## Background
A server maker mounts a graphics chip and a host processor on one board module. They give off more heat than air can carry from a slim server. It needs a liquid cold plate assembly that covers the module and joins the server's coolant loop. Technicians fit and swap it on site. Volume: 10,000 a year.

## Goals
- Remove 1,000 W: graphics chip 650 W, processor 250 W, four memory packages and four regulators 12.5 W each.
- Chips below 90 °C, memory and regulators below 85 °C, with 1.3 l/min of 25% propylene glycol at 40 °C.
- Pressure drop up to 0.9 bar; coolant speed up to 2 m/s.
- 140 to 350 kPa on each chip, though chip heights may differ by 0.2 mm.
- Swap with one T15 driver set to 0.4 N·m; nothing loose may fall into the server.
- Catch and report weeps from seals and hose joints above the board.
- Factory cost: 180 US dollars or less.

## Constraints
- 3.5 bar working, 10.5 bar proof. The loop is copper and stainless steel, and its inhibitor suits only these metals.
- Module, in mm from its centre (y to the rear), heights from the board:
  - chips 34 x 42, 2.3 high, at (0, ±33), graphics at the rear
  - memory 16 x 28, 1.2 high, at (±51, ±33)
  - regulators 28 x 16, 3 high, at (±20, ±77)
  - M3 standoffs, 4.7 high, at (±59, 64.5), (±59, 1.5), (±53, -11), (±53, -55), (0, ±95)
  - 3 mm locating pins at (-40, ±94)
- Body within 155 x 225 mm, and 32 mm above the board.
- Two hose tails at the rear reach at least 60 mm past the body and end in plain 6 mm stems.
- Dry mass up to 1.4 kg.
- Withstand a leaning hand (200 N) and a 25 N tug on either tail.

---

## What the heat and the springs must do

**1. Heat budget.** The coolant carries 1.3/60 x 1.02 kg/l x 3,900 J/kgK = 86 W/K, so 1,000 W warms it by 11.6 K. The graphics chip has 50 K between inlet and limit, and is the hard case.

**2. Clamp budget.** A chip face is 34 x 42 = 1,428 mm², so 140 to 350 kPa means 200 to 500 N on each chip.

## Two chips that are never quite level

**3. One plate per chip.** A single plate over both chips is cheaper. But a 0.2 mm step over their 66 mm pitch tilts it by 0.13 mm across a 42 mm chip, and the thermal film is only 0.2 mm thick. So each chip gets its own plate in its own spreader. The frame is clamped to the rear spreader, and the front one hangs from it on four shoulder screws, free by 0.6 mm up and down.

**4. Springs set the force.** An M3 screw at 0.4 N·m pulls about 0.4/(0.2 x 0.003) = 670 N; five of them would put 2.3 MPa on a chip. Instead, each screw's shoulder lands on its standoff after 3.8 mm, and a spring under its head does the pressing.
- The eight main springs are 1.4 mm music wire, 9.6 mm outside, with 4 active coils: about 17.8 N/mm. From 14.9 mm free to 10.5 mm seated they give 78 N, and they are sorted by load to within 2%. At 88 N, a 200 N lean carried by one chip alone would bring it to (4 x 88 + 32 - 63 + 200)/1,428 mm² = 365 kPa, over the limit. Undone, they still push with about 11 N; with 3.5 coils they would be almost slack.
- The two end springs are lighter, 32 N each. They balance the regulator pads about the middle of the chip.
- Each plate gets 4 x 78 + 32 = 344 N. Its four pads take 63 to 125 N at 35 to 70 kPa, which leaves about 153 to 197 kPa on the chip.

**5. Captive screws.** An E-clip under the spreader holds each screw. Undone, its tip stands 0.8 mm above the standoff, so the assembly rests on the chips and pads before any thread starts. Feet 0.5 mm off the board limit tipping at the first screw. A 3.1 mm hole and a slot take the module's locating pins.

## Getting 650 W into the liquid

**6. Skived copper fins.** Milled fins of 1 mm with 1 mm gaps give 17 channels and 17 x 2 x 4 x 40 = 5,440 mm². At about 1.7 kW/m²K that costs 70 K, which is over the limit. Skiving gives 53 fins of 0.25 mm with 0.4 mm gaps, 4 mm high and 40 mm long: 16,600 mm² at about 4.5 kW/m²K. With 70% fin efficiency the rise is 12 K.

**7. Feed from the middle.** A slot plate lets coolant in across the middle of all 52 channels. It flows 20 mm each way to collectors in the lid, so the coldest liquid meets the middle of the chip.

**8. Brazed shut, tips included.** At 10.5 bar the 2.5 mm copper under the fins, spanning the 35.9 mm room unaided, would see about 1.05 x 35.9²/(2 x 2.5²) = 108 MPa. Annealed copper yields far below that. So the fin tips are brazed to the slot plate, and that to the lid. The tips stop 0.05 mm short so that the rim closes first.

**9. Series flow.** In parallel, the graphics plate would get half the flow, and its coolant would warm by 16 K instead of 8 K. In series it comes first and gets all of it, and one bridge hose leads on to the processor's plate.

## Memory and regulators without more plumbing

**10. Aluminium spreaders, kept dry.** Pedestals reach down to each package through putty pads squeezed from 1.5 to 1.2 mm. The heat crosses the spreader into a copper flange round the plate, through thermal adhesive. Copper spreaders would conduct better, but their 3 mm decks alone, some 60 cm³, would add about 370 g and bring the mass to 1.6 kg. Cast A380 saves mass and cost, and stays outside the loop.

## Hoses under a low roof

**11. Elbows lie flat.** Upright barbs on the lids would end 26.5 mm above the board, and a 25 mm hose bend would then pass 50 mm. A port block on each lid port turns the flow sideways into an elbow, with its hose axis at 19.5 mm. Outside the screws the hoses would need 2 x (59 + 7 + 9 + 2.3) = 155 mm, all the width allowed. They run inside the screw rows.

**12. Swivelling, pinned elbows.** An O-ring seals each elbow, and two pins in a groove hold it while letting it turn to its hose. At proof pressure the thrust is 1.05 x π/4 x 8.5² = 60 N, or 30 N a pin. One moulded PPS elbow serves all four places, which suits the cost aim better than machined metal.

**13. Bores.** The narrowest bore is 4.3 mm: 21,700 mm³/s over 14.5 mm² is 1.5 m/s. A 3.5 mm bore would run at 2.25 m/s, over the limit, and lose about (2.25/1.5)² = 2.3 times the pressure there.

**14. Hose grip.** Frame arches press the 9 mm tails on saddles, leaving 7.9 mm of height, so a tug meets the frame first.

**15. Trays.** Each spreader has a tray 1.4 mm deep under its elbow seals and crimps. A sensing cord lies in both. Left open, the gap round each lid would hold about 1.2 ml below the tray floor, and each spreader's four hollow pedestals about 7 ml, so the alarm could come late. Silicone sealant fills both up to the tray floor, and a weep runs on to the cord. It takes about 16 ml, or 18 g, and a curing step. Like the adhesive, it is not drawn as a piece.

## Making 10,000 a year
- **Frame:** die-cast A380, all holes cored, painted; 3° draft.
- **Spreaders:** die-cast A380; seats, pedestals and holes machined; nickel plated.
- **Finned bases:** sawn from copper bar, milled and skived. The chip face is skimmed after brazing.
- **Slot plates:** stamped from filler-clad copper strip, with a slot wider than the strip is thick.
- **Lids and port blocks:** milled copper; pocket corners fit a cutter.
- **Elbows:** moulded in PPS-GF40 with a slide for each leg; an unsplit sleeve forms the O-ring's nose.
- **Stems:** turned 316 stainless. **Ferrules:** cut from 12 x 1 tube and crimped to 10.8 mm across flats.
- **Springs:** coiled; the main ones sorted by load. **Gap pads:** die-cut.
- **Bought:** hoses, O-rings, pins, screws, clips, films, and the leak cord with its socket.

## Order of assembly
1. Stack slot plate and base in each upturned lid, with its port blocks underneath; braze, skim and leak-test.
2. Bed each plate in adhesive under its spreader and screw it on from below. Turn it upright, run self-levelling silicone round the lid and into the pedestals up to the tray floor, and let it cure.
3. Slide ferrules on the hoses, push in elbows and stems, crimp, and fit the O-rings.
4. Set the spreaders side by side on a fixture like the module; fit the leak cord.
5. Push the elbows into their blocks and screw in the pins.
6. Fit the frame with three clamping and four shoulder screws.
7. Drop in springs and load screws; hold each down while its clip goes on.
8. Pressure-test, flush and dry; apply pads and films.

## Check against the brief
- **1,000 W, chips below 90 °C:** to be tested. Graphics chip: 40 + 8 coolant + 12 fins + 3 copper + 11 film = about 74 °C.
- **Memory and regulators below 85 °C:** to be tested; estimate near 80 °C, the thinnest thermal margin.
- **Pressure drop:** to be tested.
- **Speed:** met, 1.5 m/s.
- **Chip pressure:** missed at the worst tolerances if one chip takes the whole 0.2 mm of height difference, and to be tested; by calculation 153 to 197 kPa in service. A 200 N lean adds 140 kPa if the graphics chip carries it all: (4 x 78 + 32 - 63 + 200)/1,428 mm² = 337 kPa under the lean, and (4 x 78 + 32 - 125)/1,428 mm² = 153 kPa without it. Each is give or take 12 kPa: 6 N for 2% on the main springs, 3 N for 10% on the end spring and 8 N for 0.1 mm of chip height. This leaves only about 1 kPa to spare at 140 and at 350 kPa. With all 0.2 mm in one chip, the 8 N become 16 N and the range 136 to 354 kPa, outside both limits. So the main springs must become softer and longer for the same 78 N, or the pads settle within a narrower range of pressure, before release. As the pads' share is only estimated, chip pressure must then be measured with and without the lean, and the film tested at the lower pressure.
- **0.2 mm height difference:** met for travel, with 0.6 mm of float each way; its effect on pressure is given under chip pressure.
- **Swap:** met; T15 heads, all ten screws captive.
- **Leaks:** catching is met for slow weeps at the elbows' seals and crimps, but missed at the stems' crimps, which lie past the body and have no tray in the model; reporting is to be tested. The brazed rims lie below the trays and rely on the leak test. A question to the buyer, to be settled before release: does the board reach under the stems' crimps, and if so, can the server's own tray and sensor cover them?
- **3.5 and 10.5 bar:** to be tested. The cladding is 0.02 mm a face against a 0.05 mm tip gap, so sectioned samples must show that filler gathers at the tips.
- **Loop metals:** met for the parts, which wet only copper and stainless steel, besides PPS and EPDM; the braze filler is wetted too, and is to be tested with the inhibitor.
- **Size:** met, 141 x 202 mm, and 28.5 mm to the undone screw heads.
- **Tails:** met, 70.5 mm past the body, with 6 mm stems.
- **Mass:** met, 1.27 kg with the sealant.
- **200 N hand:** to be tested; a rib carries it to the rear spreader, past the elbows.
- **25 N tug:** to be tested; the grip is estimated at 30 N.
- **Cost:** not costed; parts and labour must be priced at 10,000 a year and held against the 180 dollars before release. Cast spreaders, one elbow for four places and shared plate parts serve it.
- **Trade-off:** the plates are identical, so the fins sit centred over the graphics chip but 2 mm off centre over the cooler processor.

design.py (build123d, millimetres) builds the pieces and their assembly, and ends with product, the parts list, where each made piece names the folder of its shop programs. Its other words: bodies: what moves as one, the first standing still; joins: how the copies of a body hold; joints: a tree, each at 0 in the pose drawn; holds_by: the pair that keeps a setting, or hand, or load; lifted: off the floor for this move; stops: copies that meet at the end of a range; springs: their two ends; cables: drawn only; order: each copy with the way it comes from, and how far; show: about six seconds of the product at work; set: formed after fitting; tube: a soft hose that may be pinched shut; prop: only held or worked on; hosted: borne by the machine named in part_of; part_of: the larger machine; yearly: how many are made in a year; spec: the ratings, loads, sizes and flows of such a product; tools: tool points with their payload. Part 1 of 2:

FILE: design.py
"""Liquid cold plate assembly for a two-chip server module: two brazed copper plates in series, each in a sprung spreader of its own, under a faceted frame."""
import functools
import math

from build123d import *


# Levels
CHIP_T, FILM_T = 2.3, 0.2
BASE_T, LID_T = 2, 9.5
BASE_Z = CHIP_T + FILM_T
LID_Z = BASE_Z + BASE_T
FLOOR = LID_Z + LID_T  # top of the lids, foot of the frame
RIM, DECK, HOSE_Z = 17.5, 26.5, 19.5
FLOAT = 0.6  # the front spreader rises, sinks and tilts this far under the frame, so that each plate settles on its own chip
TOP = FLOOR - FLOAT  # of both spreaders

# Frame
WIDTH, LENGTH, CORNER = 141, 202, 5
WALL, SKIRT, DRAFT, ROOT_R, TIE_W = 2.3, 1.8, 3, 0.6, 5
X, Y = WIDTH / 2, LENGTH / 2
FACETS = [  # each crease, anticlockwise: its end on the deck, its end on the rim
    ((-53.5, -94), (CORNER - X, -Y)), ((34.5, -94), (X - CORNER, -Y)), ((43.5, -85), (X, CORNER - Y)),
    ((43.5, -68), (X, -62)), ((57.5, -54), (X, -56)), ((57.5, -2), (X, -2)), ((60, 5), (X, 5)),
    ((60, 58), (X, 66)), ((46, 74), (X, 72)), ((46, 95), (X, Y - CORNER)), ((44, 97), (X - CORNER, Y)),
    ((-43, 97), (CORNER - X, Y)), ((-58, 82), (-X, Y - CORNER)), ((-58, -61), (-X, -61)),
    ((-63, -66), (-X, -64)), ((-63, -84.5), (-X, CORNER - Y))]
TUNNEL_X, TUNNEL_W, TUNNEL_L = 33, 27.5, 12  # the square end where the hoses leave
HOSE_GRIP, ARCH_L, PINCH, FLARE = [(18.5, 93), (48.5, 93), (48.5, 103), (18.5, 103)], 10, 0.4, 12  # its two flared arches squeeze the hoses
TROUGH = [(-31, 71), (-47, 55), (-47, -50), (-30.5, -66.5), (-20.5, -66.5), (-36.5, -50.5), (-36.5, 55), (-20.5, 71)]
TROUGH_DEPTH, TROUGH_OPEN = 7, 78  # it has no floor along the bridge hose
WINDOWS = [[(34.5, 25.5), (45.5, 25.5), (45.5, 52.5), (34.5, 64.5)], [(37.5, -40.5), (49, -40.5), (49, -6), (40.5, -6), (37.5, -9.5)]]
SKIRT_DEPTH, DEEP_SKIRT = 4, 10  # walls under the edges of trough and windows
SKIRTS = [([(-47, -40), (-47, 40)], SKIRT_DEPTH), ([(45.5, 26), (45.5, 52)], SKIRT_DEPTH - 0.5), ([(49, -40), (49, -16)], DEEP_SKIRT)]
TROUGH_TIE = [(-53, -55), (-43, -54)]
GROOVES = [  # path, width
    ([(20, 103), (20, 79.5), (45, 53), (45, 19), (30, 2.5), (-38, 2.5)], 2.4),
    ([(-25, 70.3), (28, 70.3)], 1.6),
    ([(48, -39), (48, -46), (31, -65.5), (-25, -65.5)], 2.4),
    ([(42.5, -11.5), (64, 13)], 9),  # the ramp down to screws 02 and 07
    ([(34.7, 28.5), (34.7, 37.5)], 5), ([(37.7, -37.5), (37.7, -28.5)], 5)]  # bevels over the right elbows
GROOVE_DEPTH, NOSE_BEVEL_L, NOSE_BEVEL_W = 1, 7, 4
RIB, RIB_W, RIB_DEPTH = [(-33, -23), (-33, 23)], 3, 11  # stiffens the deck along the trough
CROSS_RIB = [(-33, 2.5), (33, 2.5)]  # stands on the rear spreader, so that a hand on the deck doesn't load the elbows
LABEL, LABEL_DEPTH = [(-31, -83), (31, -83), (31, -72), (-31, -72)], 1.5
MARK_Y, MARK_D, MARK_W, MARK_DEPTH = 97.5, 4.2, 1, 0.5  # rings over the supply and the return
NOTCHES = [(-6, -Y, 48, 6, 1.8), (-X, -64, 6, 3, 1.8)]  # x, y, length, width and height of the reliefs in the rim
WELL_D, BOSS_D, OPENING_W = 11.8, 14, 6  # wells of the load screws, wide enough to lift over their heads; the two at the ends open through the rim
WELL_BACK_D, SHORT_WELL = 14.7, 2.8
NEAR_POCKET = [(-59.6, -40), (-59.6, -24), (-68.6, -17.5), (-68.6, -36.5)]
POCKETS = [[(-59.6, 24.5), (-59.6, 42), (-68.6, 33.5), (-68.6, 16.5)], NEAR_POCKET, [(-x, y) for x, y in NEAR_POCKET[::-1]]]
POCKET_X = 64.1
FRAME_SCREWS = [(-POCKET_X, 31), (-51, 77), (53.5, 78)]  # they clamp the frame on the rear spreader
FLOAT_SCREWS = [(-POCKET_X, -33), (POCKET_X, -33), (-51, -69), (53.5, -69)]  # the front spreader hangs on their shoulders
CORNER_SCREWS = FRAME_SCREWS[1:] + FLOAT_SCREWS[2:]
CORNER_WELL_D = 9
FOOT_T, M3, M3_CLEAR, FRAME_HOLE_D, FLOAT_HOLE_D = 1.8, 3, 3.4, 3.8, 4.7  # the floors of wells and pockets, and their cored holes
FLOAT_HEAD_D, FLOAT_HEAD_H = 6, 1.6
FLOAT_SHOULDER_D, FLOAT_SHOULDER_L, FLOAT_THREAD_L = 4, FOOT_T + 2 * FLOAT, 4.5

# Load screws, in their order of tightening
PLATE_Y = 33
LOAD_SCREWS = [(-59, 64.5), (59, 1.5), (-59, 1.5), (59, 64.5), (0, 95), (-53, -55), (53, -11), (-53, -11), (53, -55), (0, -95)]
HEAD_D, HEAD_H, DISH_D, DISH_DEPTH = 10, 2, 7, 0.2
PILOT_SHANK_D, SHANK_D, SHOULDER_L, THREAD_L = 5.5, 4.5, 18, 3  # undone, the tip stands 0.8 clear of the module's standoff
SEATED, TRAVEL = 3.8, 4.3  # the shoulder meets the module's standoff; off the module, the step that guides the spring meets the spreader
CLIP_D, CLIP_GROOVE, CLIP_T = 7, 3.2, 0.6  # DIN 6799 3.2
CLIP_TURNS = [0, 180, 0, 180, -90, 0, -90, -90, 180, 90]  # each opens away from the side that it is pushed on from
SPRING_D, WIRE, COILS, SPRING_FREE = 9.6, 1.4, 4, 14.9  # 78 N seated, a static load; less the pads' share, 153 to 197 kPa on each chip
END_SPRING_D, END_WIRE, END_COILS = 8, 1, 4
END_SPRING_FREE = 15.5  # 32 N seated: screws 05 and 10 balance the end pads about the middle of the chip
SPRING_SINK, SPRING_PLAY = 1.2, 0.8  # each spring stands in a cast seat in its spreader
OPEN_SEATS = {LOAD_SCREWS[6]: 1, LOAD_SCREWS[7]: 1, LOAD_SCREWS[9]: -1}  # these lie at an edge, and run out through it this way along y
SPRING_Z = TOP - SPRING_SINK
SPRING_L = DECK - SPRING_Z

# Spreaders: the rear one takes screws 01 to 05 and the GPU's plate, the front one screws 06 to 10 and the CPU's
REAR, FRONT = 1, -1
SPREADER_T, SEAM_Y, SEAM_W = 3, -5.5, 1.2
SEAM = [(-X, SEAM_Y), (-47.5, SEAM_Y), (-42, 0), (42, 0), (47.5, SEAM_Y), (X, SEAM_Y)]  # it steps back to pass between the plates
EDGE_NOTCHES = [(0, -Y, 10.5, 3), *[(s * 18, -Y, 4, 5) for s in (-1, 1)], *[(s * X, y, 6, 31) for s in (-1, 1) for y in (68.5, -78.5)]]  # x, y, length, width
UNDER = TOP - SPREADER_T
TRAY_W, TRAY_FROM, TRAY_TO, TRAY_DEPTH, TRAY_WALL, TRAY_R = 93, 9, 87.5, 1.4, 2.3, 2  # the drip tray under the plate's joints
SEAT_Z, SEAT_R = 8.5, 10  # the plate's flange is screwed on here in thermal adhesive, which also seals the tray
GUIDE_D, SCREW_BOSS_D = 4.9, 9  # all holes open above the tray's floor
MEMORY_T, REGULATOR_T = 1.2, 3  # heights on the module
PAD_L, PAD_W, PAD_T, PAD_R, PAD_GAP = 28, 16, 1.5, 1, 1.2  # putty-soft pads, squeezed to the gap
MEMORY = [(s * 51, t * PLATE_Y, 90, MEMORY_T) for t in (REAR, FRONT) for s in (-1, 1)]  # x, y, turn, height
REGULATORS = [(s * 20, t * 77, 0, REGULATOR_T) for t in (REAR, FRONT) for s in (-1, 1)]
PADS = MEMORY + REGULATORS
PEDESTAL_L, PEDESTAL_W, PEDESTAL_R = PAD_L + 3, PAD_W + 3, 3  # cored from above; they reach down to the pads
STOP_D, STOP_GAP = 5, 0.5  # feet just clear of the board, which keep the first screw from tipping the plate
STOPS = [(s * 61.5, y) for s in (-1, 1) for y in (74, 11, -12, -61)]
LOCATING_X, LOCATING_Y, LOCATING_D, LOCATING_SLOT_L, FUNNEL = -40, 94, 3.1, 4.1, 1.4  # a hole and a slot for the module's pins of 3, which key it
LID_PLAY, BLOCK_ROOM = 0.5, 71
SADDLE_W, SADDLE_L, SADDLE_Y, SADDLE_BITE = 6, 6, 97, 0.7  # they press the hoses into the frame's arches
CRADLE_W, CRADLE_T, CRADLE_Y, CRADLE_Z = 26, 3, 90, 18  # it lays the hoses in line with the arches
CORD_D, CORD_X, CORD_Y = 2, (-43, 39.5), 65  # the leak cord lies in both trays, under all eight joints
SENSOR_X, SENSOR_W, SENSOR_L, SENSOR_H = -20, 8, 7, 3.5  # its socket, in the frame's rear wall

# Cold plates
PLATE_X = -1  # midway between the noses of the port blocks
PLATE_W, LID_W, LID_R, FLANGE_L, FLANGE_W = 57, 55, 3, 78, 64
FLANGE_T = SEAT_Z - LID_Z
FLANGE_SCREWS = [(s * 34, t * 21) for s in (-1, 1) for t in (-1, 1)]
PLATE_SCREWS = [(PLATE_X + u, side * PLATE_Y + v) for side in (REAR, FRONT) for u, v in FLANGE_SCREWS]
FIN_T, FIN_PITCH, FIN_H, FIN_L, FINS, FIELD_X = 0.25, 0.65, 4, 40, 53, -1  # the field is as wide as the GPU, and lies over it
PLINTH_H, SEAT_PLAY = 0.5, 0.1  # the fins stand on a plinth, which centres the base in the lid
TIP_GAP = 0.05  # the rim closes first; the slot plate's thin cladding of filler bridges this gap, and is too little to plug a channel
ROOM_X0, ROOM_X1, ROOM_END, ROOM_R, GALLERY_H = -18.5, 17.4, 24.5, 2.7, 8
INLET_W, INLET_END, COLLECTOR_W = 7, 15, 5.5
SLOT_PLATE_T, SLOT_PLATE_W, SLOT_L, SLOT_W, SLOT_R, EAR_L = 0.8, 38, 33.8, 2.5, 0.3, 1.5  # the slot feeds every channel
ROOM_H = PLINTH_H + FIN_H + TIP_GAP + SLOT_PLATE_T
PORT_X, PORT_D, PORT_DEPTH = 20, 7.1, 3
LID_POCKETS = [  # x0, y0, x1, y1, depth
    (ROOM_X0, -ROOM_END, ROOM_X1, ROOM_END, ROOM_H),  # fin room
    (-ROOM_END, -INLET_W / 2, INLET_END, INLET_W / 2, GALLERY_H),  # inlet gallery
    (ROOM_X0, ROOM_END - COLLECTOR_W, ROOM_END, ROOM_END, GALLERY_H),  # collectors at both ends of the fins
    (ROOM_X0, -ROOM_END, ROOM_END, COLLECTOR_W - ROOM_END, GALLERY_H),
    (ROOM_END - COLLECTOR_W, -ROOM_END, ROOM_END, ROOM_END, GALLERY_H)]  # outlet gallery
PLINTH = (ROOM_X0 + SEAT_PLAY, SEAT_PLAY - ROOM_END, ROOM_X1 - SEAT_PLAY, ROOM_END - SEAT_PLAY)
CHIP_L, CHIP_W = 42, 34

# Port blocks
BLOCK_L, LONG_BLOCK_L, BLOCK_W, NOSE_L, NOSE_W = 22, 25, 14.4, 6, 9.4
BLOCK_H, AXIS_H = DECK - FLOOR, HOSE_Z - FLOOR
BLOCK_R, SHOULDER_R, BLOCK_PLAY = 0.8, 8, 0.7
LEFT_X, SUPPLY_X, RETURN_X = -33, 31, 34  # their outer ends
BLOCKS = [(LEFT_X, PLATE_Y, 180, BLOCK_L), (LEFT_X, -PLATE_Y, 180, BLOCK_L), (SUPPLY_X, PLATE_Y, 0, BLOCK_L), (RETURN_X, -PLATE_Y, 0, LONG_BLOCK_L)]
RING_X, RING_D, RING_DEPTH = 11, 4, 0.3
RISER_D, RISER_NOSE, REGISTER_D, REGISTER_H = 5.3, 10, PORT_D - 0.1, 1  # the riser, from the block's nose, ends in a register that enters the lid's port
MOUTH_D, MOUTH_L, SOCKET_D, SOCKET_L, PILOT_D = 9.4, 5.4, 8.5, 8.4, 6.5  # the O-ring clears the pin holes in the wider mouth
LEAD_IN, LEAD_ANGLE = 0.4, 60
PIN_THREAD_D, PIN_X, PIN_SPAN, PIN_SUNK = 2.5, 2.5, 8.6, 0.2
PIN_D, PIN_HOLE_D, PIN_L, PIN_THREAD_L, PIN_TAP_DEPTH = 2, 2.05, 12, 2.5, 3.4
PINS = [(-PIN_X, s * PIN_SPAN / 2) for s in (-1, 1)]

# Hoses and fittings
HOSE_D = 9
HOSE_BORE, BORE = 6, 4.4
REACH, HOSE_START, ELBOW_D, NECK_D = 7.5, 8, 8.8, 7.4  # from the elbow's corner to the block, and to the hose
LEG_D, SPIGOT_L, LAND_L, MOUTH_PLAY, SOCKET_PLAY, CORE_DRAFT = 7.6, 9.3, 5.2, 0.2, 0.15, 0.55
GROOVE_ROOT_D, GROOVE_R = 6.4, 0.4  # both flanks of the pins' groove reach past their centres
SEAL_D, SEAL_X = 6.3, 6.3  # the O-ring sits on a seamless nose, between the elbow's step and the socket's floor: squeezed 25%, it fills 76%
NECK_FROM, NECK_TO = 5.2, 6
ORING_BORE, ORING_CORD = 6, 1.5
BARB_L, BARB_ROOT_D, BARB_D, BARB_PITCH = 12.5, 6.5, 6.9, 4
FERRULE_AF, FERRULE_L, FERRULE_R, FERRULE_STOP_D, FERRULE_STOP_T = 10.8, 12, 4, 10.8, 1  # each fitting has a flange that stops its ferrule
FERRULE_D, FERRULE_WALL = 12, 1  # as cut, it clears the hose on its barbs by 0.4; crimped, it squeezes the wall 20 to 30% on their crests
STEM_D, STEM_L, STEM_NECK_D, STEM_NECK_L, STEM_COLLAR_D = 6, 17, 7, 7, 7.6
EXIT_X, EXIT_Y = (26.5, 40.5), 154.5
BYPASS = (50.5, -0.8)  # x and dip at which the return hose passes the supply elbow
SUPPLY_BENDS = [(54, (EXIT_X[0], 0), 20)]  # S-bends: y where each starts, x and dip where it ends, radius
RETURN_BENDS = [(-10, BYPASS, 25), (52, (EXIT_X[1], 0), 25)]

ON = (Align.CENTER, Align.CENTER, Align.MIN)
HANGING = (Align.CENTER, Align.CENTER, Align.MAX)
SLOPE = math.tan(math.radians(DRAFT))


def inset(points, d):
    """The corners of an anticlockwise outline, moved inward by d."""
    ways = [(Vector(b) - Vector(a)).normalized() for a, b in zip(points, points[1:] + points[:1])]
    inward = [Vector(-w.Y, w.X) for w in ways]
    return [Vector(p) + (m + n) * (d / (1 + m.dot(n))) for p, m, n in zip(points, inward[-1:] + inward, inward)]


def outline(points, radius=0.0):
    with BuildSketch() as sketch:
        Polygon(*points, align=None)
        if radius:
            fillet(sketch.vertices(), radius)
    return sketch.sketch


def band(path, width):
    with BuildSketch() as sketch:
        with BuildLine():
            Polyline(*path)
            offset(amount=width / 2, side=Side.BOTH)
        make_face()
    return sketch.sketch


def sink(sketch, depth, taper=DRAFT, floor_radius=0.0):
    """Cuts a sketch down from the deck, narrowing as it goes."""
    with BuildPart() as hollow:
        extrude(Pos(0, 0, DECK) * sketch, depth, dir=(0, 0, -1), taper=taper)
        if floor_radius:
            fillet(hollow.edges().group_by(Axis.Z)[0], floor_radius)
    add(hollow.part, mode=Mode.SUBTRACT)


def sink_round(points, d, depth):
    with Locations(*[(x, y, DECK) for x, y in points]):
        Cone(d / 2 - depth * SLOPE, d / 2, depth, align=HANGING, mode=Mode.SUBTRACT)


def groove(path, width):
    sink(band(path, width), GROOVE_DEPTH, math.degrees(math.atan((width / 2 - 0.25) / GROOVE_DEPTH)))


def faceted(levels):
    loft([Face(Wire.make_polygon([Vector(p) + (0, 0, z) for p in points])) for z, points in levels], ruled=True)


def block_corners(length):
    side = [(0, BLOCK_W / 2), (NOSE_L - length, BLOCK_W / 2), (-length, NOSE_W / 2)]
    return side + [(x, -y) for x, y in side[::-1]]


@functools.cache
def frame_outside():
    """All that the upper die forms."""
    deck, rim = map(list, zip(*FACETS))
    height = DECK - FLOOR
    with BuildPart() as body:
        faceted([(FLOOR, rim), (RIM, inset(rim, (RIM - FLOOR) * SLOPE)), (DECK, deck)])
        with BuildSketch(Plane.XY.offset(FLOOR)), Locations((TUNNEL_X, Y - TUNNEL_L / 2)):
            Rectangle(TUNNEL_W, TUNNEL_L)
        extrude(amount=height, taper=DRAFT)
        for path, width in GROOVES:
            groove(path, width)
        sink(outline(TROUGH, 1.2), TROUGH_DEPTH, floor_radius=ROOT_R)
        for window in WINDOWS:
            sink(outline(window, 1), DEEP_SKIRT + 1)
        for x, y, turn, length in BLOCKS:
            nose = x - length if x > 0 else x + length
            groove([(nose, y - NOSE_BEVEL_L / 2), (nose, y + NOSE_BEVEL_L / 2)], NOSE_BEVEL_W)
            sink(Pos(x, y) * Rot(0, 0, turn) * outline(inset(block_corners(length), -BLOCK_PLAY), 1), WALL + 1)
        sink(outline(LABEL, 1), LABEL_DEPTH, floor_radius=ROOT_R)
        for pocket in POCKETS:
            sink(outline(pocket, 2), height - FOOT_T, floor_radius=ROOT_R)
        sink_round(CORNER_SCREWS, CORNER_WELL_D, height - FOOT_T)
        with Locations(*[(x, y, DECK) for x, y in LOAD_SCREWS if x]):
            Cone(BOSS_D / 2 + height * SLOPE, BOSS_D / 2, height, align=HANGING)
        sink_round(LOAD_SCREWS, WELL_D, height)
        for x, y in LOAD_SCREWS:
            if not x:
                sink(band([(0, y), (0, math.copysign(Y, y))], OPENING_W), height)
        for screws, d in (FRAME_SCREWS, FRAME_HOLE_D), (FLOAT_SCREWS, FLOAT_HOLE_D):
            with Locations(*[(x, y, FLOOR) for x, y in screws]):
                Cylinder(d / 2, FOOT_T, align=ON, mode=Mode.SUBTRACT)
        with BuildSketch(Plane.XY.offset(DECK)), Locations(*[(x, MARK_Y) for x in EXIT_X]):
            Circle(MARK_D / 2)
            Circle(MARK_D / 2 - MARK_W, mode=Mode.SUBTRACT)
        extrude(amount=-MARK_DEPTH, mode=Mode.SUBTRACT)
    return body.part

@functools.cache
def frame_room():
    """The hollow that the lower die forms."""
    deck, rim = map(list, zip(*FACETS))
    height, short = DECK - FLOOR, [LOAD_SCREWS[3], LOAD_SCREWS[6]]  # the return hose passes under wells 04 and 07
    with BuildPart() as room:
        faceted([(FLOOR, inset(rim, WALL)), (RIM - 1.2, inset(rim, WALL + 0.2)), (DECK - WALL, inset(deck, 1))])
        with BuildSketch(mode=Mode.PRIVATE) as trough_ends:
            add(outline(inset(TROUGH, -SKIRT), 2))
            Rectangle(WIDTH, TROUGH_OPEN, mode=Mode.SUBTRACT)
        sink(trough_ends.sketch, TROUGH_DEPTH + SKIRT)
        for path, depth in SKIRTS:
            sink(band(path, 2 * SKIRT), depth)
        sink(outline(inset(LABEL, -SKIRT), 2), LABEL_DEPTH + SKIRT)
        sink(band(RIB, RIB_W), RIB_DEPTH)
        fillet([edge for wire in room.faces().sort_by(Axis.Z)[-1].inner_wires() for edge in wire.edges()], ROOT_R)
        sink(band(CROSS_RIB, RIB_W), height)
        sink(outline(HOSE_GRIP, 1.5), height)
        for pocket in POCKETS:
            sink(outline(inset(pocket, -SKIRT), 3), height)
        sink_round(CORNER_SCREWS, CORNER_WELL_D + 2 * SKIRT, height)
        sink_round([p for p in LOAD_SCREWS if p not in short], WELL_BACK_D, height)
        sink_round(short, WELL_BACK_D, SHORT_WELL)
        for well in CORNER_SCREWS + [LOAD_SCREWS[7]]:  # ribs tie neighbouring wells
            sink(band([well, min(set(LOAD_SCREWS) - {well}, key=lambda p: math.dist(p, well))], TIE_W), height)
        sink(band([LOAD_SCREWS[6], LOAD_SCREWS[1]], TIE_W), SHORT_WELL)
        sink(band(TROUGH_TIE, TIE_W), TROUGH_DEPTH + SKIRT)
        for x, y, length, width, high in NOTCHES + [(SENSOR_X, Y, SENSOR_W + 1.5, SENSOR_L, SENSOR_H - FLOAT + 0.3)]:
            with BuildSketch(Plane.XY.offset(FLOOR)), Locations((x, y)):
                Rectangle(length, width)
            extrude(amount=high, taper=DRAFT)
        arch = HOSE_D / 2 - PINCH
        with BuildSketch(Plane.XZ.offset(-Y - 1)):
            with Locations(*[(x, HOSE_Z) for x in EXIT_X]):
                Circle(arch)
                Trapezoid(2 * arch + 2 * AXIS_H * math.tan(math.radians(FLARE)), AXIS_H, 90 - FLARE, align=(Align.CENTER, Align.MAX))
        extrude(amount=ARCH_L)
    return room.part


def make_frame():
    with BuildPart() as frame:
        add(frame_outside())
        add(frame_room(), mode=Mode.SUBTRACT)
    return frame.part


def half(side, places):
    """Those of the places that lie on the rear or the front spreader."""
    return [place for place in places if (place[1] - SEAM_Y) * side > 0]


def tray_plan(side, wall=0.0):
    with BuildSketch() as plan, Locations((0, side * (TRAY_FROM + TRAY_TO) / 2)):
        RectangleRounded(TRAY_W + 2 * wall, TRAY_TO - TRAY_FROM + 2 * wall, TRAY_R + wall)
    return plan.sketch

def spreader_outside(side, stock=0.0):
    """The casting before it is hollowed from above."""
    with BuildPart() as body:
        with BuildSketch(Plane.XY.offset(TOP)):
            Rectangle(WIDTH, LENGTH)
            chamfer(vertices(), CORNER)
            for x, y, length, width in half(side, EDGE_NOTCHES):
                with Locations((x, y)):
                    Rectangle(length, width, mode=Mode.SUBTRACT)
            Polygon(*[*[(x, y + side * SEAM_W / 2) for x, y in SEAM], (X, side * Y), (-X, side * Y)][::side], align=None, mode=Mode.INTERSECT)
        extrude(amount=-SPREADER_T, taper=DRAFT)
        for x, y, turn, height in half(side, PADS):
            with BuildSketch(Plane.XY.offset(UNDER)), Locations((x, y)):
                RectangleRounded(PEDESTAL_L, PEDESTAL_W, PEDESTAL_R, rotation=turn)
            extrude(amount=height + PAD_GAP - stock - UNDER, taper=DRAFT)
        with Locations(*[(x, y, UNDER) for x, y in half(side, STOPS)]):
            Cone(STOP_D / 2 - (UNDER - STOP_GAP) * SLOPE, STOP_D / 2, UNDER - STOP_GAP, align=HANGING)
        fillet([edge for wire in faces().filter_by_position(Axis.Z, UNDER - 0.1, UNDER + 0.1)[0].inner_wires() for edge in wire.edges()], ROOT_R)
        with BuildSketch(Plane.XY.offset(UNDER)):  # the tray's belly and the screw bosses
            add(tray_plan(side, TRAY_WALL))
            with Locations(*half(side, FRAME_SCREWS + FLOAT_SCREWS)):
                Circle(SCREW_BOSS_D / 2)
            for x, y in half(side, CORNER_SCREWS):  # webs tie the corner bosses to the belly
                add(band([(0, y), (x, y)], SCREW_BOSS_D))
        extrude(amount=-TRAY_DEPTH)
        with BuildSketch(Plane.XY.offset(UNDER)), Locations((PLATE_X, side * PLATE_Y)):
            RectangleRounded(FLANGE_L, FLANGE_W, SEAT_R)
        extrude(amount=SEAT_Z - stock - UNDER, taper=DRAFT)
        if side == REAR:
            with BuildSketch(Plane.XY.offset(TOP)):  # the frame's rests
                add(band(CROSS_RIB, RIB_W))
                with Locations(*FRAME_SCREWS):
                    Circle(SCREW_BOSS_D / 2)
            extrude(amount=FLOAT)
            with BuildSketch(Plane.XY.offset(TOP)), Locations(*[(x, SADDLE_Y) for x in EXIT_X]):
                RectangleRounded(SADDLE_W, SADDLE_L, 1)
            extrude(amount=HOSE_Z - HOSE_D / 2 + SADDLE_BITE - TOP, taper=DRAFT)
            with BuildSketch(Plane.XY.offset(TOP)), Locations((sum(EXIT_X) / 2, CRADLE_Y)):
                RectangleRounded(CRADLE_W, CRADLE_T, 1)
            extrude(amount=CRADLE_Z - TOP, taper=DRAFT)
            with BuildSketch(Plane.XZ.offset(-CRADLE_Y)), Locations(*[(x, HOSE_Z) for x in EXIT_X]):
                Circle(HOSE_D / 2)
            extrude(amount=CRADLE_T, both=True, mode=Mode.SUBTRACT)
    return body.part


def spreader_hollow(side, stock=0.0):
    """What the upper die sinks into it: the tray, less the bosses of the plate screws, the cups, the spring seats and the window."""
    with BuildPart() as hollow:
        extrude(Pos(0, 0, TOP) * tray_plan(side), -TRAY_DEPTH, taper=DRAFT)
        fillet(edges().group_by(Axis.Z)[0], ROOT_R)
        with Locations(*[(x, y, TOP) for x, y in half(side, PLATE_SCREWS)]):
            Cone(SCREW_BOSS_D / 2 + TRAY_DEPTH * SLOPE, SCREW_BOSS_D / 2, TRAY_DEPTH, align=HANGING, mode=Mode.SUBTRACT)
        for x, y, turn, height in half(side, PADS):
            with BuildSketch(Plane.XY.offset(TOP)), Locations((x, y)):
                RectangleRounded(PEDESTAL_L - 2 * SPREADER_T, PEDESTAL_W - 2 * SPREADER_T, TRAY_R, rotation=turn)
            extrude(amount=height + PAD_GAP + SPREADER_T - TOP, taper=DRAFT)
            fillet(faces().sort_by_distance((x, y, height))[0].edges(), 1)
        for x, y in half(side, LOAD_SCREWS):
            d = (SPRING_D if x else END_SPRING_D) + SPRING_PLAY
            with BuildSketch(Plane.XY.offset(SPRING_Z)), Locations((x, y)):
                if (x, y) in OPEN_SEATS:
                    add(band([(0, 0), (0, OPEN_SEATS[x, y] * d / 2)], d))
                else:
                    Circle(d / 2)
            extrude(amount=SPRING_SINK, taper=-DRAFT)
            fillet(edges(Select.LAST).group_by(Axis.Z)[0], ROOT_R)
        for length, width, radius in (LID_W + 2 * LID_PLAY, LID_W + 2 * LID_PLAY, LID_R), (BLOCK_ROOM, BLOCK_W + 2 * LID_PLAY, 1):
            with BuildSketch(Plane.XY.offset(SEAT_Z - stock)), Locations((PLATE_X, side * PLATE_Y)):
                RectangleRounded(length, width, radius)
            extrude(amount=TOP - SEAT_Z + stock, taper=-DRAFT)
    return hollow.part


def make_spreader(side):
    outside, hollow = spreader_outside(side), spreader_hollow(side)
    with BuildPart() as spreader:
        add(outside)
        add(hollow, mode=Mode.SUBTRACT)
        for places, d in (LOAD_SCREWS, GUIDE_D), (FRAME_SCREWS + FLOAT_SCREWS + PLATE_SCREWS, M3):
            with Locations(*[(x, y, FLOOR) for x, y in half(side, places)]):
                Hole(d / 2, FLOOR - SEAT_Z)
        with BuildSketch(Plane.XY.offset(UNDER)), Locations((LOCATING_X, side * LOCATING_Y)):
            Circle(LOCATING_D / 2) if side == REAR else SlotOverall(LOCATING_SLOT_L, LOCATING_D, rotation=90)
        extrude(amount=SPREADER_T, mode=Mode.SUBTRACT)
        chamfer(edges(Select.LAST).group_by(Axis.Z)[0], FUNNEL)
    return spreader.part


def make_rear_spreader():
    return make_spreader(REAR)


def make_front_spreader():
    return make_spreader(FRONT)


def room_plan(x0, y0, x1, y1):
    return outline([(x0, y0), (x1, y0), (x1, y1), (x0, y1)], ROOM_R)


def make_finned_base():
    with BuildPart() as base:
        Box(PLATE_W, PLATE_W, BASE_T, align=ON)
        extrude(room_plan(*PLINTH), BASE_T + PLINTH_H)
        with BuildSketch(Plane.XY.offset(BASE_T + PLINTH_H)), Locations((FIELD_X, 0)), GridLocations(FIN_PITCH, 0, FINS, 1):
            Rectangle(FIN_T, FIN_L)
        extrude(amount=FIN_H)
    return base.part


def slot_plate_corners():
    """It lies between the walls of the fin room, and its ear in the inlet gallery."""
    x0, _, x1, _ = PLINTH
    side = [(x1, SLOT_PLATE_W / 2), (x0, SLOT_PLATE_W / 2), (x0, INLET_W / 2 - SEAT_PLAY), (x0 - EAR_L, INLET_W / 2 - SEAT_PLAY)]
    return side + [(x, -y) for x, y in side[::-1]]


def make_slot_plate():
    with BuildPart() as plate:
        with BuildSketch():
            add(outline(slot_plate_corners(), SLOT_R))
            with Locations((FIELD_X, 0)):
                RectangleRounded(SLOT_L, SLOT_W, SLOT_R, mode=Mode.SUBTRACT)
        extrude(amount=SLOT_PLATE_T)
    return plate.part


def make_lid():
    with BuildPart() as lid:
        Box(FLANGE_L, FLANGE_W, FLANGE_T, align=ON)
        with BuildSketch():
            RectangleRounded(LID_W, LID_W, LID_R)
        extrude(amount=LID_T)
        for *box, depth in LID_POCKETS:
            extrude(room_plan(*box), depth, mode=Mode.SUBTRACT)
        with Locations((-PORT_X, 0, LID_T), (PORT_X, 0, LID_T)):
            Hole(PORT_D / 2, PORT_DEPTH)
        with Locations(*FLANGE_SCREWS):
            Hole(M3_CLEAR / 2)
    return lid.part


def block_plan(length):
    with BuildSketch() as plan:
        Polygon(*block_corners(length), align=None)
        fillet(plan.vertices().group_by(Axis.X)[1], SHOULDER_R)
        nose, *_, end = plan.vertices().group_by(Axis.X)
        fillet(nose + end, BLOCK_R)
    return plan.sketch


def make_port_block(length=BLOCK_L):
    riser = length - RISER_NOSE
    with BuildPart() as block:
        extrude(block_plan(length), BLOCK_H)
        with Locations((-riser, 0, -REGISTER_H)):
            Cylinder(REGISTER_D / 2, REGISTER_H, align=ON)
            Cylinder(RISER_D / 2, REGISTER_H + AXIS_H, align=ON, mode=Mode.SUBTRACT)
        with Locations(Plane((0, 0, AXIS_H), (0, 0, 1), (1, 0, 0))):
            CounterBoreHole(PILOT_D / 2, SOCKET_D / 2, SOCKET_L, riser + PILOT_D / 2)
            Hole(MOUTH_D / 2, MOUTH_L)
            with Locations((0, 0, -MOUTH_L)):
                Cone(SOCKET_D / 2, SOCKET_D / 2 + LEAD_IN, LEAD_IN / math.tan(math.radians(LEAD_ANGLE / 2)), align=HANGING, mode=Mode.SUBTRACT)
        with Locations(*[(x, y, BLOCK_H) for x, y in PINS]):
            CounterBoreHole(PIN_HOLE_D / 2, PIN_THREAD_D / 2, PIN_TAP_DEPTH)
        with BuildSketch(Plane.XZ):  # engraved ring
            with Locations((RING_D / 2 - RING_X, BLOCK_H)):
                RegularPolygon(RING_DEPTH, 4)
        revolve(axis=Axis((-RING_X, 0, 0), (0, 0, 1)), mode=Mode.SUBTRACT)
    return block.part


def make_long_port_block():
    return make_port_block(LONG_BLOCK_L)


def barb(start):
    """Radius and height along a tail with two barbs, from its shoulder to its tip."""
    root, crest, tip = BARB_ROOT_D / 2, BARB_D / 2, start + BARB_L
    teeth = [[(root, end - BARB_PITCH), (crest, end - BARB_PITCH + crest - root), (root, end - 1)] for end in (tip - BARB_PITCH, tip)]
    return [(root, start), *teeth[0], *teeth[1][:2], (root - 0.05, tip)]


def elbow_cores():
    """The bores of the tail and of the spigot, each tapered toward the corner."""
    grow = math.tan(math.radians(CORE_DRAFT))
    tail, spigot = HOSE_START + BARB_L + BORE / 2 + 0.2, REACH + SPIGOT_L
    return (Pos(0, -BORE / 2 - 0.2) * Rot(-90, 0, 0) * Cone(BORE / 2, BORE / 2 + tail * grow, tail, align=ON),
            Rot(0, 90, 0) * Cone(BORE / 2 - 0.05, BORE / 2 - 0.05 + spigot * grow, spigot, align=ON))


def elbow_outside():
    r, land, seal, end = ELBOW_D / 2, REACH + LAND_L, REACH + SEAL_X, REACH + SPIGOT_L
    leg, collar, backup, nose = LEG_D / 2, (MOUTH_D - MOUTH_PLAY) / 2, (SOCKET_D - SOCKET_PLAY) / 2, SEAL_D / 2
    step, stop = r - NECK_D / 2, FERRULE_STOP_D / 2
    with BuildPart() as elbow:
        with BuildSketch():
            with BuildLine():
                RadiusArc((0, -r), (r, 0), -r)
                Polyline((r, 0), (r, NECK_FROM - step), (r - step, NECK_FROM), (r - step, NECK_TO), (stop, HOSE_START - FERRULE_STOP_T), (stop, HOSE_START),
                         *barb(HOSE_START), (0, HOSE_START + BARB_L), (0, -r))
            make_face()
            fillet(vertices().sort_by_distance((BARB_ROOT_D / 2, HOSE_START))[0], GROOVE_R)
        revolve(axis=Axis.Y)
        with BuildSketch():
            Polygon((0, 0), (end, 0), (end, nose - 0.2), (end - 0.5, nose), (seal, nose), (seal, backup), (land, backup), (land, collar),
                    (REACH, collar), (REACH, leg), (0, leg), align=None)
            fillet(vertices().sort_by_distance((REACH, leg))[0], GROOVE_R)
            with Locations((REACH + PIN_X, GROOVE_ROOT_D / 2)):
                RectangleRounded(PIN_D + 0.2, 2, GROOVE_R, align=(Align.CENTER, Align.MIN), mode=Mode.SUBTRACT)
        revolve(axis=Axis.X)
    return elbow.part


def make_elbow():
    cores = elbow_cores()
    with BuildPart() as elbow:
        add(elbow_outside())
        add(cores, mode=Mode.SUBTRACT)
    return elbow.part


def stem_profile():
    """Radius and height along the stem, from the hose's end to its tip."""
    flange, neck, collar, r = FERRULE_STOP_D / 2, STEM_NECK_D / 2, STEM_COLLAR_D / 2, STEM_D / 2
    return [(flange, 0), (flange, FERRULE_STOP_T), (neck, FERRULE_STOP_T + flange - neck), (neck, STEM_NECK_L - 1.3), (collar, STEM_NECK_L - 1),
            (collar, STEM_NECK_L), (r, STEM_NECK_L + collar - r), (r, STEM_L - 0.5), (r - 0.3, STEM_L)]


def make_hose_stem():
    with BuildPart() as stem:
        with BuildSketch(Plane.XZ):
            Polygon((BORE / 2, -BARB_L), *[(r, -z) for r, z in barb(0)[::-1]], *stem_profile(), (BORE / 2, STEM_L), align=None)
        revolve(axis=Axis.Z)
    return stem.part


def make_ferrule():
    """As crimped in an eight-sided die."""
    with BuildPart() as ferrule:
        with BuildSketch():
            RegularPolygon(FERRULE_AF / 2, 8, major_radius=False, rotation=22.5)
            fillet(vertices(), FERRULE_R)
            offset(amount=-FERRULE_WALL, mode=Mode.SUBTRACT)
        extrude(amount=FERRULE_L)
    return ferrule.part


def make_hose(x, y, end, bends=()):
    """A hose along y, which steps aside in S-bends."""
    # It stretches over the barbs and flattens in the frame's grip, but is drawn with its free section
    z = 0
    with BuildPart() as hose:
        with BuildSketch(Plane((x, y, z), z_dir=(0, 1, 0))):
            Circle(HOSE_D / 2)
            Circle(HOSE_BORE / 2, mode=Mode.SUBTRACT)
        with BuildLine():
            for start, to, radius in bends:
                aside = math.dist((x, z), to)
                first = Line((x, y, z), (x, start, z)) @ 1
                (x, z), y = to, start + math.sqrt(4 * radius * aside - aside ** 2)
                arc = TangentArc(first, (first + (x, y, z)) / 2, tangent=(0, 1))
                TangentArc(arc @ 1, (x, y, z), tangent=arc % 1)
            Line((x, y, z), (x, end, z))
        sweep()
    return hose.part

def make_load_screw():
    """Shoulder screw with a T15 socket (ISO 10664) and an M3 tip for the module's standoff."""
    with BuildPart() as screw:
        Cylinder(HEAD_D / 2, HEAD_H, align=ON)
        chamfer(screw.edges().sort_by(Axis.Z)[-1], 0.3)
        with Locations((0, 0, HEAD_H)):
            Hole(DISH_D / 2, DISH_DEPTH)
        Cylinder(PILOT_SHANK_D / 2, SPRING_L - TRAVEL, align=HANGING)
        Cylinder(SHANK_D / 2, SHOULDER_L, align=HANGING)
        with Locations((0, 0, UNDER - DECK)):
            Cylinder(SHANK_D / 2, CLIP_T + 0.05, align=HANGING, mode=Mode.SUBTRACT)
            Cylinder(CLIP_GROOVE / 2, CLIP_T + 0.05, align=HANGING)
        Cylinder(M3 / 2, SHOULDER_L + THREAD_L, align=HANGING)
        with BuildSketch(Plane.XY.offset(HEAD_H)):
            Circle(3.35 / 2)
            with PolarLocations(1.9, 6):
                Circle(0.7, mode=Mode.SUBTRACT)
        extrude(amount=-1.8, mode=Mode.SUBTRACT)
    return screw.part


def make_spring(outer=SPRING_D, wire=WIRE):
    with BuildPart() as spring:
        Cylinder(outer / 2, SPRING_L, align=ON)
        Hole(outer / 2 - wire)
    return spring.part


def make_end_spring():
    return make_spring(END_SPRING_D, END_WIRE)


def make_clip():
    """E-clip DIN 6799 3.2."""
    with BuildPart() as clip:
        with BuildSketch():
            Circle(CLIP_D / 2)
            Circle(CLIP_GROOVE / 2, mode=Mode.SUBTRACT)
            Rectangle(CLIP_D, 2.7, align=(Align.MIN, Align.CENTER), mode=Mode.SUBTRACT)
        extrude(amount=CLIP_T)
    return clip.part


def make_button_screw(length):
    """Button head screw ISO 7380 M3."""
    with BuildPart() as screw:
        with BuildSketch(Plane.XZ):
            with BuildLine():
                Polyline((1.15, 1.65), (0, 1.65), (0, -length), (M3 / 2, -length), (M3 / 2, 0), (2.85, 0), (2.85, 0.25))
                RadiusArc((2.85, 0.25), (1.15, 1.65), -3.3)
            make_face()
        revolve(axis=Axis.Z)
        with BuildSketch(Plane.XY.offset(1.65)):
            RegularPolygon(1, 6, major_radius=False)
        extrude(amount=-1.1, mode=Mode.SUBTRACT)
    return screw.part


def make_float_screw():
    """Shoulder screw with a low head and a hexagon socket of 2."""
    with BuildPart() as screw:
        Cylinder(FLOAT_HEAD_D / 2, FLOAT_HEAD_H, align=ON)
        fillet(screw.edges().sort_by(Axis.Z)[-1], 1.2)
        Cylinder(FLOAT_SHOULDER_D / 2, FLOAT_SHOULDER_L, align=HANGING)
        Cylinder(M3 / 2, FLOAT_SHOULDER_L + FLOAT_THREAD_L, align=HANGING)
        with BuildSketch(Plane.XY.offset(FLOAT_HEAD_H)):
            RegularPolygon(1, 6, major_radius=False)
        extrude(amount=-FLOAT_HEAD_H, mode=Mode.SUBTRACT)
    return screw.part


def make_pin():
    """Set screw with a long plain point and a hexagon socket of 1.3; two of them hold each elbow by its groove, and unscrew from above."""
    with BuildPart() as pin:
        Cylinder(PIN_D / 2, PIN_L, align=HANGING)
        chamfer(pin.edges().sort_by(Axis.Z)[0], 0.3)
        Cylinder(PIN_THREAD_D / 2, PIN_THREAD_L, align=HANGING)
        with BuildSketch():
            RegularPolygon(0.65, 6, major_radius=False)
        extrude(amount=-1.5, mode=Mode.SUBTRACT)
    return pin.part


def make_sensor_socket():
    with BuildPart() as socket:
        Box(SENSOR_W, SENSOR_L, SENSOR_H, align=(Align.CENTER, Align.MAX, Align.MIN))
        with Locations((0, 0, SENSOR_H / 2)):
            Box(SENSOR_W - 1.4, SENSOR_L, SENSOR_H - 1.4, mode=Mode.SUBTRACT)
    return socket.part


def make_o_ring():
    # Stretched 5% on the elbow's nose and flattened by the socket, but drawn free
    with BuildPart() as ring:
        Torus((ORING_BORE + ORING_CORD) / 2, ORING_CORD / 2)
    return ring.part


def make_slab(length, width, thickness):
    with BuildPart() as slab:
        with BuildSketch():
            RectangleRounded(length, width, PAD_R)
        extrude(amount=thickness)
    return slab.part


def make_gap_pad():
    return make_slab(PAD_L, PAD_W, PAD_T)


if __name__ == "__main__":
    base, slot_plate, lid, block, elbow, ring, pin = make_finned_base(), make_slot_plate(), make_lid(), make_port_block(), make_elbow(), make_o_ring(), make_pin()
    stem, ferrule, load_screw, spring, clip = make_hose_stem(), make_ferrule(), make_load_screw(), make_spring(), make_clip()
    end_spring, frame_screw, plate_screw, float_screw, pad = make_end_spring(), make_button_screw(6), make_button_screw(10), make_float_screw(), make_gap_pad()
    film, chip = make_slab(CHIP_W, CHIP_L, FILM_T), make_slab(CHIP_W, CHIP_L, CHIP_T)

    memory, regulator = make_slab(PAD_L, PAD_W, MEMORY_T), make_slab(PAD_L, PAD_W, REGULATOR_T)
    plates = [Location((PLATE_X, PLATE_Y), 180), Location((PLATE_X, -PLATE_Y), 0)]  # each turns its inlet to the hose that feeds it
    ports = [Location((x, y, FLOOR), turn) for x, y, turn, _ in BLOCKS]
    corners = [(x + math.copysign(REACH, x), y) for x, y, _, _ in BLOCKS]
    elbows = [Location((*corner, HOSE_Z), turn) for corner, turn in zip(corners, [(180, 0, 0), (0, 0, 0), (0, 180, 0), (0, 180, 0)])]
    tails = [Location((x, EXIT_Y, HOSE_Z), (-90, 0, 0)) for x in EXIT_X]
    crimps = [e * Location((0, HOSE_START, 0), (-90, 0, 0)) for e in elbows] + [t * Pos(0, 0, -FERRULE_L) for t in tails]
    bridge = make_hose(corners[0][0], HOSE_START - PLATE_Y, PLATE_Y - HOSE_START)
    supply = make_hose(corners[2][0], HOSE_START + PLATE_Y, EXIT_Y, SUPPLY_BENDS)
    back = make_hose(corners[3][0], HOSE_START - PLATE_Y, EXIT_Y, RETURN_BENDS)
    assembly = Compound(children=[
        Location((0, 0, 0)) * make_frame(),  # Frame-1
        Location((0, 0, 0)) * make_rear_spreader(),  # Rear spreader-1
        Location((0, 0, 0)) * make_front_spreader(),  # Front spreader-1
        *[p * Pos(0, 0, BASE_Z) * base for p in plates],  # Finned base
        *[p * Pos(0, 0, LID_Z + ROOM_H - SLOT_PLATE_T) * slot_plate for p in plates],  # Slot plate
        *[p * Pos(0, 0, LID_Z) * lid for p in plates],  # Lid
        *[p * block for p in ports[:3]],  # Port block
        ports[3] * make_long_port_block(),  # Long port block-1
        *[e * elbow for e in elbows],  # Elbow
        *[e * Location((REACH + (SEAL_X + SOCKET_L) / 2, 0, 0), (0, 90, 0)) * ring for e in elbows],  # O-ring
        *[p * Pos(x, y, BLOCK_H - PIN_SUNK) * pin for p in ports for x, y in PINS],  # Pin
        Location((0, 0, HOSE_Z)) * bridge,  # Bridge hose-1
        Location((0, 0, HOSE_Z)) * supply,  # Supply hose-1
        Location((0, 0, HOSE_Z)) * back,  # Return hose-1
        *[c * ferrule for c in crimps],  # Ferrule
        *[t * stem for t in tails],  # Hose stem
        Pos(SENSOR_X, Y, TOP) * make_sensor_socket(),  # Leak cord socket-1
        *[Location((x, y, LID_Z), (180, 0, 0)) * plate_screw for x, y in PLATE_SCREWS],  # Plate screw
        *[Pos(x, y, FLOOR + FOOT_T) * frame_screw for x, y in FRAME_SCREWS],  # Frame screw
        *[Pos(x, y, TOP + FLOAT_SHOULDER_L) * float_screw for x, y in FLOAT_SCREWS],  # Float screw
        *[Pos(x, y, DECK) * load_screw for x, y in LOAD_SCREWS],  # Load screw
        *[Pos(x, y, SPRING_Z) * spring for x, y in LOAD_SCREWS if x],  # Spring
        *[Pos(x, y, SPRING_Z) * end_spring for x, y in LOAD_SCREWS if not x],  # End spring
        *[Location((x, y, UNDER - CLIP_T), turn) * clip for (x, y), turn in zip(LOAD_SCREWS, CLIP_TURNS)],  # Clip
        *[Location((x, y, height + PAD_GAP - PAD_T), turn) * pad for x, y, turn, height in PADS],  # Gap pad
        *[Pos(0, side * PLATE_Y, CHIP_T) * film for side in (REAR, FRONT)],  # Film
        Pos(0, PLATE_Y) * chip,  # GPU-1
        Pos(0, -PLATE_Y) * chip,  # CPU-1
        *[Location((x, y), turn) * memory for x, y, turn, _ in MEMORY],  # Memory
        *[Location((x, y), turn) * regulator for x, y, turn, _ in REGULATORS],  # Regulator
    ])


def copies(name, *numbers):
    return [f"{name}-{n}" for n in numbers]


def all_of(name, count):
    return copies(name, *range(1, count + 1))


def put(names, way=(0, 0, 1), travel=30):
    return {"put": names, "from": way, "travel": travel}


def cold_plate(n, blocks):
    """Stacked in the upturned lid, where each piece finds its seat, with foil at rim and blocks; brazed in the furnace."""
    return {"group": f"plate {n}", "steps": [{"put": [f"Lid-{n}"]}, put([f"Slot plate-{n}"], DOWN), put([f"Finned base-{n}"], DOWN), put(blocks)]}


def carrier(n, spreader):
    """The plate is bedded in adhesive and screwed into its spreader; sealant is then poured round the lid and into the pedestals."""
    return {"group": spreader, "steps": [{"put": [f"{spreader}-1"]}, put([f"@plate {n}"], DOWN), put(copies("Plate screw", *range(4 * n - 3, 4 * n + 1)), DOWN)]}


def hose_run(name, ferrules, fittings, rings):
    """The ferrules slide onto the hose, the fittings are pushed into its ends, and the ferrules are crimped."""
    ends = [(0, -1, 0), (0, 1, 0)]
    return {"group": name, "steps": [{"put": [f"{name}-1"]}, *[put([f"Ferrule-{n}"], way, 15) for n, way in zip(ferrules, ends)],
                                     *[put([fitting], way, 15) for fitting, way in zip(fittings, ends)], rings]}


def body_at(y):
    return "frame" if y > SEAM_Y else "CPU plate"


def leak_cord():
    """From its socket down the left of both trays, round the CPU's plate, up the right and back."""
    (left, right), low, high, end = CORD_X, TOP - TRAY_DEPTH + CORD_D / 2, TOP + CORD_D / 2, TOP + SENSOR_H / 2
    run = [(CORD_Y - 10, low), (TRAY_FROM + 8, low), (TRAY_FROM, high)]
    run += [(-y, z) for y, z in run[::-1]]
    points = [((SENSOR_X - CORD_D, Y - SENSOR_L, end), BACK), *[((left, y, z), BACK) for y, z in run],
              ((left + 10, -CORD_Y, low), RIGHT), ((right - 10, -CORD_Y, low), RIGHT), *[((right, y, z), AHEAD) for y, z in run[::-1]],
              ((right - 10, CORD_Y, low), LEFT), ((10, CORD_Y, low), LEFT), ((0, CORD_Y + 10, low), AHEAD), ((SENSOR_X + CORD_D, Y - SENSOR_L, end), AHEAD)]
    return {"d": CORD_D, "finish": "yellow plastic", "through": [[body_at(point[1]), point, way] for point, way in points]}


TEN = range(1, len(LOAD_SCREWS) + 1)
DOWN, LEFT, RIGHT, AHEAD, BACK = (0, 0, -1), (-1, 0, 0), (1, 0, 0), (0, 1, 0), (0, -1, 0)
SPREADERS = {"frame": "Rear spreader-1", "CPU plate": "Front spreader-1"}
BLOCK_COPIES = all_of("Port block", 3) + ["Long port block-1"]
SPRING_COPIES = [*copies("Spring", 1, 2, 3, 4), "End spring-1", *copies("Spring", 5, 6, 7, 8), "End spring-2"]
COOLED = all_of("Memory", 4) + all_of("Regulator", 4)
HOSE_ENDS = zip(["Bridge hose-1"] * 2 + ["Supply hose-1", "Return hose-1"] * 2, all_of("Elbow", 4) + all_of("Hose stem", 2), all_of("Ferrule", 6))

product = {
    "name": "Superchip liquid cooling cold plate assembly",
    "yearly": 10000,
    "part_of": "server superchip module",
    "pieces": {
        "Frame": {"folder": "frame", "material": "aluminium A380", "finish": "#1c1c1e paint"},
        "Rear spreader": {"folder": "rear_spreader", "material": "aluminium A380", "finish": "nickel"},
        "Front spreader": {"folder": "front_spreader", "material": "aluminium A380", "finish": "nickel"},
        "Finned base": {"folder": "finned_base", "material": "copper", "finish": "copper"},
        "Slot plate": {"folder": "slot_plate", "material": "copper", "finish": "copper"},  # strip clad with 0.02 of filler on both faces
        "Lid": {"folder": "lid", "material": "copper", "finish": "copper"},
        "Port block": {"folder": "port_block", "material": "copper", "finish": "copper"},
        "Long port block": {"folder": "long_port_block", "material": "copper", "finish": "copper"},
        "Elbow": {"folder": "elbow", "material": "PPS-GF40", "finish": "black plastic"},
        "Hose stem": {"folder": "hose_stem", "material": "stainless steel 316", "finish": "blackened steel"},
        "Ferrule": {"folder": "ferrule", "material": "stainless steel 304", "finish": "blackened steel", "set": True},
        "Spring": {"folder": "spring", "material": "spring steel", "finish": "nickel"},  # music wire, ASTM A228, sorted by load to within 2%
        "End spring": {"folder": "end_spring", "material": "stainless steel 304", "finish": "stainless steel"},
        "Gap pad": {"folder": "gap_pad", "material": "silicone", "finish": "light grey plastic"},  # putty sheet of 6 W/mK, which settles at 35 to 70 kPa
        **{f"{run} hose": {"bought": "EPDM coolant hose 6 x 9, 10 bar", "material": "rubber EPDM", "finish": "black rubber", "tube": HOSE_D} for run in ("Bridge", "Supply", "Return")},
        "O-ring": {"bought": "ORING 6x1.5", "material": "rubber EPDM"},
        "Pin": {"bought": "set screw M2.5 x 12 with long dog point 2 x 9.5 and locking patch, stainless", "material": "stainless steel 304", "finish": "stainless steel", "grams": 0.3,
                "threads": [{"male": True, "d": PIN_THREAD_D, "pitch": 0.45, "from": [0, 0, 0], "to": [0, 0, -PIN_THREAD_L]}]},
        "Load screw": {"bought": "captive shoulder screw 4.5 x 18, M3, T15, stainless", "material": "stainless steel 303", "finish": "stainless steel", "grams": 4, "hosted": True,
                       "threads": [{"male": True, "d": M3, "pitch": 0.5, "from": [0, 0, -SHOULDER_L], "to": [0, 0, -SHOULDER_L - THREAD_L]}]},
        "Float screw": {"bought": "low-head shoulder screw 4 x 3, M3, with locking patch, stainless", "material": "stainless steel 303", "finish": "blackened steel", "grams": 0.8,
                        "threads": [{"male": True, "d": M3, "pitch": 0.5, "from": [0, 0, -FLOAT_SHOULDER_L], "to": [0, 0, -FLOAT_SHOULDER_L - FLOAT_THREAD_L]}]},
        "Clip": {"bought": "DIN6799 3.2"},
        "Frame screw": {"bought": "ISO7380 M3x6"},  # with a locking patch
        "Plate screw": {"bought": "ISO7380 M3x10"},  # with a locking patch
        "Leak cord socket": {"bought": "leak sensing cord 2 x 420, looped on a 4-pin socket", "material": "PA6", "finish": "black plastic", "grams": 0.3},
        "Film": {"bought": "phase-change thermal pad 34 x 42 x 0.2, 8 W/mK", "material": "phase-change polymer", "finish": "grey plastic", "grams": 0.7},
        "GPU": {"bought": "GPU chip 650 W", "material": "silicon", "finish": "dark grey plastic", "grams": 8, "prop": True},
        "CPU": {"bought": "CPU chip 250 W", "material": "silicon", "finish": "dark grey plastic", "grams": 8, "prop": True},
        "Memory": {"bought": "memory packages 12.5 W", "material": "silicon", "finish": "dark grey plastic", "grams": 1, "prop": True},
        "Regulator": {"bought": "regulator modules 12.5 W", "material": "silicon", "finish": "dark grey plastic", "grams": 3, "prop": True},
    },
    "bodies": {"frame": ["Frame-1"],
               "CPU plate": ["Front spreader-1", "Finned base-2", "Slot plate-2", "Lid-2", *BLOCK_COPIES[1::2], "Film-2", "CPU-1", *all_of("Float screw", 4),
                             *[copy for name in ("Elbow", "O-ring", "Ferrule") for copy in copies(name, 2, 4)], *copies("Pin", 3, 4, 7, 8), *copies("Plate screw", 5, 6, 7, 8),
                             *copies("Gap pad", 3, 4, 7, 8), *copies("Memory", 3, 4), *copies("Regulator", 3, 4)],
               **{f"screw {n}": [f"Load screw-{n}", f"Clip-{n}"] for n in TEN}},
    "joins": [
        *[[f"{a}-{n}", f"{b}-{n}", "braze"] for n in (1, 2) for a, b in (("Finned base", "Lid"), ("Slot plate", "Lid"), ("Slot plate", "Finned base"))],
        *[[block, f"Lid-{k % 2 + 1}", "braze"] for k, block in enumerate(BLOCK_COPIES)],
        ["Lid-1", "Rear spreader-1", "glue"], ["Lid-2", "Front spreader-1", "glue"],  # thermal silicone adhesive, 2 W/mK, squeezed to 0.1 or less by the plate screws; above it, silicone sealant up to the tray's floor
        ["Leak cord socket-1", "Rear spreader-1", "glue"],
        *[[hose, other, "crimp"] for hose, *others in HOSE_ENDS for other in others],
        *[[f"{run} hose-1", "Frame-1", "clamp"] for run in ("Supply", "Return")],  # the frame screws draw the arches down on the saddles
        *[[pad, SPREADERS[body_at(y)], "glue"] for pad, (x, y, *_) in zip(all_of("Gap pad", 8), PADS)],
        *[[f"Film-{n}", f"Finned base-{n}", "glue"] for n in (1, 2)],
        ["Film-1", "GPU-1", "rests"], ["Film-2", "CPU-1", "rests"],  # in use the springs press them on the chips
        *[[pad, part, "rests"] for pad, part in zip(all_of("Gap pad", 8), COOLED)]],
